Hello,

We build three-pole contactors that switch pump and conveyor motors in mines, on 1,140 V, 50 Hz and 250 A. For the next series we need a sealed vacuum interrupter bottle, one per pole, 60,000 a year. The cabinets are dusty, so we want at least 20 mm of insulating surface outside between the two live ends. Our frame keeps fingers away from live metal.

Each bottle must break 2 kA, carry 2 kA for 10 s, lose at most 10 W at 250 A and hold 10 kV across the open contacts. We expect a million operations, with 1.5 mm of burn-off on the pair of contacts.

There is room for 105 mm of length, threads included, open or closed, and 55 mm across. It may weigh 400 g. The fixed end goes to a 5 mm copper bar with an 11 mm hole, under a conical washer and an M10 nut. The moving end must be 17 mm round for a link clamp 10 mm wide, and take an M8 drive rod 12 mm deep. Both threads are tightened to 10 N m. A fitter will sometimes forget to hold the moving end against the spanner, and the bottle must survive that.

Our drive opens the contacts 2 mm, or 2.5 mm if badly set. If its stop is lost, nothing inside may be crushed. The return spring can hold 90 N at 2 mm. With the drive on, the total contact force is 95 N. With no drive fitted, the bottle must rest closed with at least 30 N, new or worn.

The maker is a vacuum-brazing shop. Each bottle may take one furnace run, and nobody can seal bottles by hand afterwards.

Regards

The designer's answer:

## What the contactor asks of the bottle

Three loads set the sizes.

- **Current.** I keep the copper below 2.5 A/mm² at 250 A, so no section may fall under 100 mm². A loss of 10 W allows 10 / 250² = 160 micro-ohms.
- **Axial force.** The contacts carry 95 N. The bottle must close itself with 30 N, yet resist opening with no more than 90 N.
- **Tightening.** Taking clamp force as torque / (0.2 × diameter), 10 N m gives about 5,000 N on M10 and 6,250 N on M8. These loads are far larger than the switching forces.

The furnace leaves copper soft, with a yield near 50 MPa. That affects both threaded ends.

## Where the arc burns and where the insulation stands

| Choice | Taken | Alternative | Why it loses |
|---|---|---|---|
| Arc chamber | metal can round the contacts, ceramic beside it | ceramic round the contacts, with a shield hung at mid-length | two ceramics and four ceramic seals instead of two |
| Bellows | inside the ceramic, round the stem | behind the cap | with the chamber unchanged it adds 26 mm: 118 mm when open, against 105 |
| Pumping out | through the ceramic joints, before they melt shut | exhaust tube, pinched off | needs sealing after the furnace |
| Fixed thread | steel stud in a copper terminal | thread cut on the copper | 5,000 N / 58 mm² = 86 MPa, above soft copper's yield |
| Twist | keys in the stem's guide | plain round guide | a forgotten counter-hold puts all 10 N m on the bellows |

The contacts meet 12 mm inside the outer face of the end plate, within the can. The ceramic starts at 18.5 mm and is 27 mm long, so it gives 27 mm of surface outside.

Vapour from the arc must not coat the ceramic. A copper shield reaches 18 mm from the can's sealing face, and a steel cup on the stem runs inside it. Between them is a ring channel 2.5 mm wide. They overlap by 12.9 mm, or 10.9 mm with the contacts 2 mm open. The cup ends 3.1 mm past the vapour shield, so the shield's live rim never faces the bellows. After 2 mm of wear, 1.1 mm remains.

## Letting air close the contacts

The bellows has air inside and vacuum outside. Its bore of 21.5 mm must clear the guide; its outside is 29.5 mm. On the mean diameter, π/4 × 25.5² × 0.101 = 52 N. A preload of 0.5 mm at an estimated 10 N/mm adds 5 N. At 2 mm open the force is 52 + 25 = 77 N, which the return spring can hold.

The bellows has 13 folds in 26 mm, so a 2 mm stroke asks 0.15 mm of each fold. From the inner stop to full wear it works between 23 and 28 mm, against a free length of 26.5 mm.

## Guiding, stopping and holding the stem

A plastic guide 20 mm long carries the 17 mm stem with 0.1 mm of play. The tilt is at most 0.3 degrees, which shifts the contact under 0.2 mm. After 3 mm of opening, a 19.5 mm step on the stem meets the guide's inner end and protects the bellows.

Two keys in the guide run in two keyways on the stem. The fitter holds the stem with a fork in the same keyways. If he forgets, the keys bear after 0.17 degrees. Each takes 10,000 / (2 × 7.6) = 660 N over about 31 mm², or 21 MPa on average.

Plastic cannot enter the furnace, so the guide is bonded in afterwards. Its seat is round, so it sets at whatever angle the brazed stem has, and the bellows stays untwisted.

## Leading the current past the steel

The busbar rests on a copper flange that stands 1.5 mm proud of the steel end plate. The terminal has 143 mm² round the stud (1.7 A/mm²), the stem's neck has 150 mm² (1.7) and the stem round its tapped hole has 165 mm² (1.5). At 2 kA for 10 s the neck warms by about 10 K, even if no heat leaves it. The contacts have a flat 20 mm across, 314 mm².

## Metals that survive the cooling

Can and cap are of Kovar, which expands nearly as the ceramic does. The vapour shield's soft flange, 0.5 mm thick, lies between can and ceramic and yields on cooling. The end plate is nearly 13 mm from the ceramic and may be stainless steel. It outgrows the can by about 0.3 mm in the furnace, so its spigot starts with 0.4 mm of play.

## Pieces, materials and processes at 60,000 a year

This volume pays for press tools and a mould. The metal pieces to be brazed, apart from contacts and bellows, get 5 µm of nickel so that the filler wets them.

| Piece | Material | Process | What it asks of the shape |
|---|---|---|---|
| Stud | stainless 304 | cold forming, rolled thread | plain shank for the braze |
| Fixed terminal | OFHC copper | cold heading, turning | no undercut, blind socket |
| End plate | stainless 304L | blanking, turning | spigot and bore in one chucking |
| Can, end cap | Kovar | drawing | one thickness, round corners |
| Vapour shield | OFHC copper | drawing | floor cut off, rim tumbled |
| Bellows shield | stainless 304L | drawing | pierced floor, tumbled rim |
| Braze ring, 2 | fine silver | blanking from foil | six dimples 0.3 mm high |
| Insulator | alumina | pressing, firing, grinding, glazing, metallising the ends | even wall, chamfers |
| Contact, 2 | tungsten-copper | pressing, sintering, infiltrating | rounded rim, no undercut |
| Moving stem | OFHC copper | heading, turning, milling | keyways open at the end |
| Bellows | stainless 316L | hydroforming thin tube | plain cuffs at both ends |
| Collar | stainless 304L | turning from tube | bore and spigot in one chucking |
| Guide bush | PBT, 30% glass | moulding, broaching | draft outside, parallel bore |

The one bought part is a getter strip, 40 × 3 × 0.3 mm. It is spot-welded inside the cap's wall, out of the arc's sight, and the brazing heat activates it.

## One stack, one furnace run

1. Weld the getter into the cap. Set collar and cap upright in a jig and stand the bellows on the cap.
2. Put bellows shield and contact on the stem and lower it through the bellows.
3. Add a braze ring, the insulator, the second ring, the vapour shield and the can.
4. Close the can with the end plate, which carries terminal, stud and fixed contact.
5. Pump out through the two ceramic joints, which the dimples hold open. Heat past 962 °C; the silver melts and the stack settles shut.
6. After cooling and testing, bond the guide into the collar.

The vacuum wall has seven joints, all brazed, and none slides.

## Check against the brief

- **Length 105 mm:** met. 88.8 mm closed, 91.8 mm at the inner stop.
- **Diameter 55 mm, mass 400 g:** met. 48.5 mm and 340 g.
- **Outside surface 20 mm:** met, 27 mm.
- **Busbar joint:** the fit is met. Bar, washer and nut take 15.9 mm of the 18 mm stud. The 10 N m is to be tested, as it puts 22 MPa of shear on the stud's braze in soft copper.
- **Link clamp 10 mm wide:** met. After 2 mm of wear, 10.7 mm of straight stem remains outside.
- **Opening 2.5 mm:** met. The inner stop acts at 3 mm.
- **Lost drive stop:** to be tested. The guide's bond must take the drive's blow.
- **Burn-off 1.5 mm:** met. There is room for 2 mm.
- **Hold-open 90 N, self-closing 30 N:** to be tested. Estimates are 77 N, and 42 N after 1.5 mm of wear. If the furnace relaxes the preload, 37 N remain.
- **Loss 10 W:** to be tested. I expect 7.5 W, mostly at the contact faces.
- **2 kA breaking and 10 s carrying, 10 kV, a million operations:** to be tested.
- **M8 rod at 10 N m:** to be tested. Over 12 mm of engagement the copper thread sees about 25 MPa of shear, close to yield.
- **Forgotten counter-hold:** to be tested. The bond sees about 2.7 MPa.
- **One furnace run, no hand sealing:** met.

These weak spots remain. The inner stop pushes the guide out of its seat, so only the bond holds it; 90 N over 350 mm² is 0.26 MPa, without the blow. To work that out I need the moving mass and speed of your drive. If the bond is too weak, the collar must also grip the guide's head by its shape. The 2.5 mm between the shields can shrink to about 1.7 mm if every play falls the same way. That is less than the 2 mm between the contacts, so the 10 kV test must include bottles with this offset; if they flash over, the plays must be cut. Silver and copper in contact melt already at 779 °C, so the 5 µm of nickel on the vapour shield must keep them apart in the furnace. Cut-open joints from trial runs have to prove this before release; otherwise the nickel must be thicker. Can and cap are live and rely on the contactor's frame. A leaking bottle is scrap.

design.py (build123d, millimetres) builds the pieces and their assembly, and ends with product, the parts list, where each made piece names the folder of its shop programs. Its other words: bodies: what moves as one, the first standing still; joins: how the copies of a body hold; joints: a tree, each at 0 in the pose drawn; holds_by: the pair that keeps a setting, or hand, or load; stops: copies that meet at the end of a range; springs: their two ends; order: each copy with the way it comes from, and how far; show: about six seconds of the product at work; stands: false if it is held, hung or bolted down; mounted: what a wall, door or bench holds; set: formed after fitting; part_of: the larger machine; yearly: how many are made in a year; spec: the ratings, loads, sizes and flows of such a product; tools: tool points with their payload; fills: oil, gas, sand, potting or vacuum in a vessel, not drawn.

FILE: design.py
"""Vacuum interrupter for a 1.14 kV, 250 A contactor, contacts closed. Each piece is built about its z axis; the product lies along x."""
from math import degrees, radians, tan

from build123d import *


BRAZE_PLAY = 0.2  # on the diameter of a brazed socket
EDGE = 0.3

# Fixed end: stud ISO metric M10 x 1.5 for a busbar or lug, tightened to 10 N m. It is steel, since copper leaves the furnace soft
STUD_D, STUD_PITCH, STUD_L, STUD_CHAMFER = 10, 1.5, 18, 1  # takes a 5 mm bar, a conical washer and a full nut
SOCKET_L = 8  # the blind hole that the stud is brazed in
SEAT_D, SEAT_H = 22, 1.5  # the copper flange that passes the current to the busbar
POST_D, POST_L = 17, 8.5

# Arc chamber: like the end cap, the can is of an alloy that expands as the ceramic does
CAN_D, CAN_L, CAN_T, CAN_R = 48.5, 15.5, 0.8, 1.6
PILOT_L = 2.5  # centres the can in the neck of the vapour shield
PLATE_RIM, PLATE_R, SEAM = 2.4, 0.8, 0.1
PLATE_T, PLATE_RECESS, PLATE_FLOOR = 5.7, 43, 2.5  # a hollow spigot enters the can
PLATE_PLAY = 0.4  # the plate outgrows the can by 0.3 at brazing heat

# Insulator and its seals
CERAMIC_D, CERAMIC_L = 46, 27
CERAMIC_BORE = 39
FOIL_T, FOIL_BORE = 0.1, 40.5
DIMPLES, DIMPLE_D, DIMPLE_H = 6, 1, 0.3  # in the foil: they hold both seals open for pumping out, until it melts
GETTER_L, GETTER_W, GETTER_T = 40, 3, 0.3  # on the wall of the end cap, out of the arc's sight; the brazing heat activates it

# Vapour shield: only the edge of its flange is outside
SHIELD_FLANGE_D, SHIELD_T = 47.5, 0.5
SHIELD_D, SHIELD_L, SHIELD_R = 37.8, 18, 1
NECK_D, NECK_L, NECK_TAPER = 38.3, 3.5, 2  # centres it in the bore as fired, with room to grow in the furnace
OFFCUT = 2.5  # can and shield are drawn this much deeper, and their floors are cut off

# End cap and collar
CAP_D, CAP_FLANGE_D, CAP_H, CAP_T, CAP_R, CAP_ROOT_R = 39, 46.5, 7, 0.7, 2.5, 0.7
COLLAR_D, COLLAR_H, COLLAR_R = 25.5, 3.2, 1.2
COLLAR_BORE, HEAD_D, HEAD_H = 20, 22.5, 2  # the stepped seat of the guide
NOTCH_H = 1.3  # a vee of 90 degrees

# Contacts
CONTACT_D, CONTACT_T, CONTACT_R = 23, 3.5, 1.5
SPIGOT_D, SPIGOT_L = 8, 1  # centres a contact
GAP, STROKE, WEAR = 2, 3, 2  # working gap, gap at the stop, burn-off of the pair

# Bellows and its shield: air pressure and preload close the contacts with 57 N; 77 N hold the working gap
BELLOWS_D, BELLOWS_BORE, BELLOWS_L, BELLOWS_PRELOAD = 29.5, 21.5, 26, 0.5
BELLOWS_PLY, BELLOWS_FOLDS = 0.1, 13
CUFF_L = 1.5  # its ends are brazed over spigots on stem and collar
CUP_D, CUP_H, CUP_T, CUP_R = 31.8, 16, 0.4, 2.5  # reaches past the vapour shield, even with worn contacts

# Moving stem: tapped ISO metric M8 x 1.25 for the drive rod, which is tightened to 10 N m against a fork held in the keyways
STEM_D, STEM_OUT, STEM_R = 17, 13.5, 0.8
STEM_NECK_D, STOP_D = 14, 19.5
STEM_FLANGE_D, STEM_FLANGE_T, STEM_FLANGE_R = 30, 2.5, 2  # takes the whole end of the bellows
ROD_D, ROD_PITCH, ROD_DEPTH, ROD_DRILL, ROD_DRILL_DEPTH = 8, 1.25, 14, 6.8, 18
KEYWAY_W, KEYWAY_DEPTH, KEYWAY_R = 3, 2, 6.5  # two, opposed, with the radius of their run-out

# Guide bush: a closed sleeve with a parallel bore, whose two keys keep twist off the bellows
GUIDE_L, GUIDE_PLAY = 20, 0.1
KEY_PLAY, KEY_LEAD = 0.05, 0.5
KEY_VENT = 0.3  # over each key; the bellows breathes through it
BOND = 0.1  # the film of epoxy round the guide
FLUTES, FLUTE_R = 12, 0.6  # key its head into the epoxy
DRAFT = 0.75  # degrees
TAPER = 2 * tan(radians(DRAFT))

# Places along the axis, from the outer face of the end plate
CAN_END = PLATE_RIM + CAN_L
CERAMIC_AT = CAN_END + SHIELD_T + FOIL_T
CAP_AT = CERAMIC_AT + CERAMIC_L + FOIL_T
COLLAR_AT = CAP_AT + CAP_H
COLLAR_END = COLLAR_AT + COLLAR_H
STEM_END = COLLAR_END + STEM_OUT
STEM_AT = POST_L + 2 * CONTACT_T
BELLOWS_AT = COLLAR_AT - CAP_T - BELLOWS_L
CUP_AT = BELLOWS_AT - STEM_FLANGE_T - CUP_T

# Lengths on the stem, from the seat of its contact
STEM_L = STEM_END - STEM_AT
STEM_NECK_L = BELLOWS_AT - STEM_FLANGE_T - STEM_AT
BELLOWS_SEAT = STEM_NECK_L + STEM_FLANGE_T
STOP_L = COLLAR_END - GUIDE_L - STROKE - STEM_AT
KEYWAY_L = STEM_L - STOP_L - 1  # at full depth

# Sizes that follow from the fits
PLATE_SPIGOT_D = CAN_D - 2 * CAN_T - PLATE_PLAY
PILOT_D = NECK_D - 2 * SHIELD_T - BRAZE_PLAY
COLLAR_L = COLLAR_H + CAP_T + CUFF_L
GUIDE_BORE = STEM_D + GUIDE_PLAY
KEY_W = KEYWAY_W - KEY_PLAY
KEYWAY_FLOOR = STEM_D / 2 - KEYWAY_DEPTH
KEY_TIP = KEYWAY_FLOOR + KEY_VENT

UP = (Align.CENTER, Align.CENTER, Align.MIN)
DOWN = (Align.CENTER, Align.CENTER, Align.MAX)


def rim(part, d, z):
    """The circular edge of diameter d at height z."""
    return [e for e in part.edges().filter_by(GeomType.CIRCLE) if abs(2 * e.radius - d) < 0.01 and abs(e.arc_center.Z - z) < 0.01]


def revolved(*corners):
    """A body of revolution about z through corners (diameter, z) or (diameter, z, fillet radius)."""
    with BuildPart() as body:
        with BuildSketch(Plane.XZ) as section:
            Polygon((0, corners[0][1]), *[(d / 2, z) for d, z, *_ in corners], (0, corners[-1][1]), align=None)
            for d, z, radius in (c for c in corners if len(c) == 3):
                fillet(section.vertices().sort_by_distance((d / 2, z, 0))[0], radius)
        revolve(axis=Axis.Z)
    return body.part


def cup_form(d, h, radius, wall=0):
    """The outside of a drawn cup with its floor on z = 0, or with wall its inside."""
    return revolved((d - 2 * wall, wall, radius - wall), (d - 2 * wall, h))


def can_form(wall=0, h=CAN_L):
    """The outside of the can as drawn, with its seal face on z = 0, or with wall its inside."""
    d, pilot_d = CAN_D - 2 * wall, PILOT_D - 2 * wall
    return revolved((pilot_d, wall - PILOT_L - OFFCUT, OFFCUT - wall), (pilot_d, wall, SHIELD_R + SHIELD_T + wall), (d, wall, CAN_R - wall), (d, h))


def cap_form(wall=0, flange_d=CAP_FLANGE_D):
    """The outside of the end cap with its floor on z = 0, or with wall its inside."""
    d, flange = CAP_D - 2 * wall, CAP_H - CAP_T + wall
    return revolved((d, wall, CAP_R - wall), (d, flange, CAP_ROOT_R + wall), (flange_d, flange), (flange_d, CAP_H + wall))


def shield_form(wall=0, flange_d=SHIELD_FLANGE_D):
    """The outside of the vapour shield as drawn, with its free end on z = 0, or with wall its inside."""
    d, neck_d, neck, flange = SHIELD_D - 2 * wall, NECK_D - 2 * wall, SHIELD_L - NECK_L, SHIELD_L - SHIELD_T + wall
    return revolved((d, wall - OFFCUT, OFFCUT - wall), (d, neck - NECK_TAPER, 2 * SHIELD_R + wall), (neck_d, neck, 2 * SHIELD_R - wall),
                    (neck_d, flange, SHIELD_R + wall), (flange_d, flange), (flange_d, SHIELD_L + wall))


def make_stud():
    with BuildPart() as stud:
        add(revolved((STUD_D, -STUD_L), (STUD_D, -STUD_PITCH), (STUD_D - BRAZE_PLAY, -STUD_PITCH), (STUD_D - BRAZE_PLAY, SOCKET_L)))
        chamfer(rim(stud, STUD_D, -STUD_L), STUD_CHAMFER)
        chamfer(rim(stud, STUD_D - BRAZE_PLAY, SOCKET_L), EDGE)
    return stud.part


def make_fixed_terminal():
    with BuildPart() as terminal:
        Cylinder(SEAT_D / 2, SEAT_H, align=UP)
        chamfer(rim(terminal, SEAT_D, SEAT_H), EDGE)
        Cylinder((POST_D - BRAZE_PLAY) / 2, POST_L, align=DOWN)
        Cylinder((SPIGOT_D - BRAZE_PLAY) / 2, POST_L + SPIGOT_L - BRAZE_PLAY, align=DOWN)
        with Locations((0, 0, SEAT_H)):
            CounterSinkHole(STUD_D / 2, STUD_D / 2 + EDGE, SOCKET_L, 90)
    return terminal.part


def make_end_plate():
    with BuildPart() as plate:
        Cylinder(CAN_D / 2, PLATE_RIM, align=UP)
        fillet(rim(plate, CAN_D, 0), PLATE_R)
        chamfer(rim(plate, CAN_D, PLATE_RIM), SEAM)
        Cylinder(PLATE_SPIGOT_D / 2, PLATE_T, align=UP)
        chamfer(plate.edges().sort_by(Axis.Z)[-1], EDGE)
        with Locations((0, 0, PLATE_T)):
            CounterBoreHole(POST_D / 2, PLATE_RECESS / 2, PLATE_T - PLATE_FLOOR)
        chamfer(rim(plate, POST_D, 0), EDGE)
    return plate.part


def make_can():
    with BuildPart() as can:
        add(can_form())
        add(can_form(CAN_T), mode=Mode.SUBTRACT)
        split(bisect_by=Plane.XY.offset(-PILOT_L))
    return can.part


def make_vapour_shield():
    with BuildPart() as shield:
        add(shield_form())
        add(shield_form(SHIELD_T), mode=Mode.SUBTRACT)
        split(bisect_by=Plane.XY)
    return shield.part


def make_braze_ring():
    with BuildPart() as ring:  # as it lies once it has melted
        Cylinder(CAP_FLANGE_D / 2, FOIL_T, align=UP)
        Hole(FOIL_BORE / 2)
    return ring.part


def make_insulator(stock=0):
    """With stock on each end, it is the tube as fired."""
    with BuildPart() as insulator:
        Cylinder(CERAMIC_D / 2, CERAMIC_L + 2 * stock, align=UP)
        Hole(CERAMIC_BORE / 2)
        chamfer(insulator.edges().filter_by(GeomType.CIRCLE), EDGE + stock)
    return insulator.part


def make_end_cap():
    with BuildPart() as cap:
        add(cap_form())
        add(cap_form(CAP_T), mode=Mode.SUBTRACT)
        Hole(BELLOWS_BORE / 2)
    return cap.part


def make_getter():
    wall_r = CAP_D / 2 - CAP_T
    with BuildPart() as getter:
        with BuildSketch(Plane.XZ), Locations((wall_r, 0)):
            Rectangle(GETTER_T, GETTER_W, align=(Align.MAX, Align.MIN))
        revolve(axis=Axis.Z, revolution_arc=degrees(GETTER_L / wall_r))
    return getter.part


def make_collar():
    with BuildPart() as collar:
        Cylinder(COLLAR_D / 2, COLLAR_H, align=UP)
        fillet(rim(collar, COLLAR_D, COLLAR_H), COLLAR_R)
        Cylinder((BELLOWS_BORE - BRAZE_PLAY) / 2, CAP_T + CUFF_L, align=DOWN)
        with Locations((0, 0, COLLAR_H)):
            CounterBoreHole(COLLAR_BORE / 2, HEAD_D / 2, HEAD_H)
        chamfer(rim(collar, COLLAR_BORE, COLLAR_H - HEAD_H), EDGE)
        with BuildSketch(Plane.YZ), Locations((0, COLLAR_H)):
            Polygon((0, -NOTCH_H), (NOTCH_H, 0), (-NOTCH_H, 0), align=None)
        extrude(amount=COLLAR_D, mode=Mode.SUBTRACT)
    return collar.part


def make_contact():
    with BuildPart() as contact:
        Cylinder(CONTACT_D / 2, CONTACT_T, align=UP)
        fillet(rim(contact, CONTACT_D, CONTACT_T), CONTACT_R)
        Cylinder(SPIGOT_D / 2, SPIGOT_L, align=UP, mode=Mode.SUBTRACT)
        chamfer(rim(contact, CONTACT_D, 0) + rim(contact, SPIGOT_D, 0), EDGE)
    return contact.part


def make_bellows():
    with BuildPart() as bellows:
        Cylinder(BELLOWS_D / 2, BELLOWS_L, align=UP)
        Hole(BELLOWS_BORE / 2)
    return bellows.part


def make_bellows_shield():
    with BuildPart() as cup:
        add(cup_form(CUP_D, CUP_H, CUP_R))
        add(cup_form(CUP_D, CUP_H, CUP_R, CUP_T), mode=Mode.SUBTRACT)
        Hole(STEM_NECK_D / 2)
    return cup.part


def make_moving_stem():
    with BuildPart() as stem:
        add(revolved((STEM_NECK_D - BRAZE_PLAY, 0), (STEM_NECK_D - BRAZE_PLAY, STEM_NECK_L),
                     (STEM_FLANGE_D, STEM_NECK_L, STEM_FLANGE_R), (STEM_FLANGE_D, BELLOWS_SEAT),
                     (BELLOWS_BORE - BRAZE_PLAY, BELLOWS_SEAT), (BELLOWS_BORE - BRAZE_PLAY, BELLOWS_SEAT + CUFF_L),
                     (STOP_D, BELLOWS_SEAT + CUFF_L), (STOP_D, STOP_L), (STEM_D, STOP_L), (STEM_D, STEM_L, STEM_R)))
        Cylinder((SPIGOT_D - BRAZE_PLAY) / 2, SPIGOT_L - BRAZE_PLAY, align=DOWN)
        with Locations((0, 0, STEM_L)):
            Hole(ROD_DRILL / 2, ROD_DRILL_DEPTH)
            CounterSinkHole(ROD_D / 2, ROD_D / 2 + EDGE, ROD_DEPTH, 90)
        with BuildSketch(Plane.YZ), Locations((0, STEM_L)), GridLocations(2 * (KEYWAY_FLOOR + KEYWAY_R), 0, 2, 1):
            SlotCenterToCenter(2 * KEYWAY_L, 2 * KEYWAY_R, rotation=90)
        extrude(amount=KEYWAY_W / 2, both=True, mode=Mode.SUBTRACT)
    return stem.part


def guide_form():
    """The outside of the guide bush: a drafted sleeve and a fluted head."""
    sleeve_d, head_d, shoulder = COLLAR_BORE - 2 * BOND, HEAD_D - 2 * BOND, GUIDE_L - HEAD_H
    with BuildPart() as form:
        add(revolved((sleeve_d - TAPER * shoulder, 0), (sleeve_d, shoulder, EDGE), (head_d - TAPER * HEAD_H, shoulder), (head_d, GUIDE_L)))
        with Locations((0, 0, shoulder)), PolarLocations(head_d / 2, FLUTES, 180 / FLUTES):
            Cone(FLUTE_R + TAPER * HEAD_H, FLUTE_R, HEAD_H, align=UP, mode=Mode.SUBTRACT)
    return form.part


def make_guide_bush():
    with BuildPart() as bore:
        Cylinder(GUIDE_BORE / 2, GUIDE_L, align=UP)
        with BuildSketch(Plane.XZ.offset(KEY_TIP), Plane.XZ.rotated((0, 0, 180)).offset(KEY_TIP)) as keys:
            Rectangle(KEY_W, GUIDE_L, align=(Align.CENTER, Align.MIN))
            chamfer(keys.vertices().group_by(Axis.Y)[0], KEY_LEAD)
        extrude(amount=KEYWAY_DEPTH, mode=Mode.SUBTRACT)
    with BuildPart() as guide:
        add(guide_form())
        add(bore.part, mode=Mode.SUBTRACT)
    return guide.part


def on_axis(x):
    return [x, 0, CAN_D / 2]


def at(x, way=1):
    """The place of a piece whose z runs toward the stem (1) or the stud (-1), and whose x points up."""
    return Location(Plane(on_axis(x), x_dir=(0, 0, 1), z_dir=(way, 0, 0)))


if __name__ == "__main__":
    contact, braze_ring = make_contact(), make_braze_ring()
    assembly = Compound(children=[
        at(-SEAT_H) * make_stud(),  # Stud-1
        at(0, -1) * make_fixed_terminal(),  # Fixed terminal-1
        at(0) * make_end_plate(),  # End plate-1
        at(CAN_END, -1) * make_can(),  # Can-1
        at(CAN_END + SHIELD_L, -1) * make_vapour_shield(),  # Vapour shield-1
        at(CERAMIC_AT - FOIL_T) * braze_ring,  # Braze ring-1
        at(CERAMIC_AT) * make_insulator(),  # Insulator-1
        at(CAP_AT - FOIL_T) * braze_ring,  # Braze ring-2
        at(COLLAR_AT, -1) * make_end_cap(),  # End cap-1
        at(COLLAR_AT - CAP_R, -1) * make_getter(),  # Getter-1
        at(COLLAR_AT) * make_collar(),  # Collar-1
        at(COLLAR_END - GUIDE_L) * make_guide_bush(),  # Guide bush-1
        at(POST_L) * contact,  # Contact-1
        at(STEM_AT, -1) * contact,  # Contact-2
        at(STEM_AT) * make_moving_stem(),  # Moving stem-1
        at(CUP_AT) * make_bellows_shield(),  # Bellows shield-1
        at(BELLOWS_AT) * make_bellows(),  # Bellows-1
    ])

STUD_SIDE, STEM_SIDE = [-1, 0, 0], [1, 0, 0]
DULL_NICKEL, BRAZE_TINT = "#9a9183 nickel", "#bfa97a"

product = {
    "name": "Vacuum interrupter 1.14 kV 250 A",
    "yearly": 60000,
    "part_of": "vacuum contactor",
    "stands": False,
    "mounted": ["Fixed terminal-1"],
    "pieces": {
        "Stud": {"folder": "stud", "material": "stainless steel 304", "finish": DULL_NICKEL,
                 "threads": [{"male": True, "d": STUD_D, "pitch": STUD_PITCH, "from": [0, 0, -STUD_L], "to": [0, 0, -STUD_PITCH]}]},
        "Fixed terminal": {"folder": "fixed_terminal", "material": "copper OFHC", "finish": DULL_NICKEL},
        "End plate": {"folder": "end_plate", "material": "stainless steel 304L", "finish": DULL_NICKEL},
        "Can": {"folder": "can", "material": "nickel alloy Kovar", "finish": DULL_NICKEL},
        "Vapour shield": {"folder": "vapour_shield", "material": "copper OFHC", "finish": f"{BRAZE_TINT} nickel"},
        "Braze ring": {"folder": "braze_ring", "material": "fine silver", "finish": f"{BRAZE_TINT} silver", "set": True},
        "Insulator": {"folder": "insulator", "material": "ceramic Al2O3", "finish": "#dedacb glaze"},
        "End cap": {"folder": "end_cap", "material": "nickel alloy Kovar", "finish": DULL_NICKEL},
        "Getter": {"bought": f"getter strip Zr-V-Fe on nickel-plated iron, {GETTER_L} x {GETTER_W} x {GETTER_T}", "material": "steel DC01", "finish": "blackened steel"},
        "Collar": {"folder": "collar", "material": "stainless steel 304L", "finish": f"{BRAZE_TINT} nickel"},
        "Guide bush": {"folder": "guide_bush", "material": "PBT-GF30 V0", "finish": "black plastic"},
        "Contact": {"folder": "contact", "material": "tungsten-copper contact", "finish": "copper"},
        "Moving stem": {"folder": "moving_stem", "material": "copper OFHC", "finish": DULL_NICKEL,
                        "threads": [{"male": False, "d": ROD_D, "pitch": ROD_PITCH, "from": [0, 0, STEM_L], "to": [0, 0, STEM_L - ROD_DEPTH]}]},
        "Bellows shield": {"folder": "bellows_shield", "material": "stainless steel 304L", "finish": DULL_NICKEL},
        "Bellows": {"folder": "bellows", "material": "stainless steel 316L", "finish": "stainless steel"},
    },
    "bodies": {"bottle": ["Insulator-1"], "stem": ["Moving stem-1", "Contact-2", "Bellows shield-1"]},
    "joins": [  # one vacuum furnace run makes every braze, each from its own wire or foil; only the filler at the ceramic is drawn
        ["Stud-1", "Fixed terminal-1", "braze"],
        ["Contact-1", "Fixed terminal-1", "braze"],
        ["Fixed terminal-1", "End plate-1", "braze"],
        ["End plate-1", "Can-1", "braze"],
        ["Can-1", "Vapour shield-1", "braze"],
        ["Vapour shield-1", "Braze ring-1", "braze"],
        ["Braze ring-1", "Insulator-1", "braze"],
        ["Insulator-1", "Braze ring-2", "braze"],
        ["Braze ring-2", "End cap-1", "braze"],
        ["Collar-1", "End cap-1", "braze"],
        ["Bellows-1", "End cap-1", "braze"],  # its other end is brazed vacuum-tight over the spigot of the stem, and stands under springs
        ["Bellows-1", "Collar-1", "braze"],
        ["Contact-2", "Moving stem-1", "braze"],
        ["Bellows shield-1", "Moving stem-1", "braze"],
        ["Getter-1", "End cap-1", "weld"],  # spot welds
        ["Guide bush-1", "Collar-1", "glue"],  # heat-resistant epoxy; it sets at whatever angle the brazed stem gives, so the bellows stays untwisted
    ],
    "joints": [{"name": "open", "type": "slide", "on": "bottle", "moves": "stem", "at": on_axis(COLLAR_AT), "axis": STEM_SIDE,
                "range": [0, STROKE],  # with new contacts; as they burn off, the closed end moves in by up to WEAR
                "holds_by": "load"}],  # air pressure in the bellows keeps the contacts closed
    "stops": [{"joint": "open", "at": 0, "between": ["Contact-2", "Contact-1"]},
              {"joint": "open", "at": STROKE, "between": ["Moving stem-1", "Guide bush-1"]}],  # guards the bellows; the contactor has its own stop at GAP
    "springs": [{"copy": "Bellows-1", "from": ["stem", on_axis(BELLOWS_AT)], "to": ["bottle", on_axis(BELLOWS_AT + BELLOWS_L)]}],
    "fills": [{"in": "Insulator-1", "of": "vacuum", "litres": 0.04}],
    "order": [
        {"group": "moving end", "steps": [
            {"put": ["Moving stem-1"]},
            {"put": ["Bellows shield-1"], "from": STUD_SIDE, "travel": 30},
            {"put": ["Contact-2"], "from": STUD_SIDE, "travel": 10}]},
        {"group": "fixed end", "steps": [
            {"put": ["Fixed terminal-1"]},
            {"put": ["Stud-1"], "from": STUD_SIDE, "travel": 15},
            {"put": ["End plate-1"], "from": STEM_SIDE, "travel": 15},
            {"put": ["Contact-1"], "from": STEM_SIDE, "travel": 10}]},
        {"group": "brazed bottle", "steps": [  # stacked upright in a graphite jig, whose three posts centre cap flange, braze rings and insulator
            {"put": ["End cap-1"]},
            {"put": ["Getter-1"], "from": STUD_SIDE, "travel": 15},
            {"put": ["Collar-1"], "from": STEM_SIDE, "travel": 15},
            *[{"put": [name], "from": STUD_SIDE, "travel": STEM_END} for name in (
                "Bellows-1", "@moving end", "Braze ring-2", "Insulator-1", "Braze ring-1", "Vapour shield-1", "Can-1", "@fixed end")]]},
        {"put": ["@brazed bottle"]},
        {"put": ["Guide bush-1"], "from": STEM_SIDE, "travel": 40},
    ],
    "show": [{"move": {"open": gap}, "seconds": 1} for gap in (GAP, 0, GAP, 0, STROKE, 0)],
    "spec": {
        "volts": 1140, "amps": 250, "hz": 50, "ka": 2, "watts_lost": 7.5, "grams": 340,  # ka: rated breaking and short-time current
        "size": [STUD_L + SEAT_H + STEM_END, CAN_D, CAN_D],
        "mates": [["Stud-1", "stud M10", on_axis(-SEAT_H), STUD_SIDE], ["Moving stem-1", "M8"]],
        "swap": {"pull": STEM_SIDE, "grip": "Insulator-1", "release": "nut on the stud, link clamp and drive rod", "live": False, "tools": True},
        "loads": [{"joint": "open", "newtons": 95}],  # working contact force
    },
}
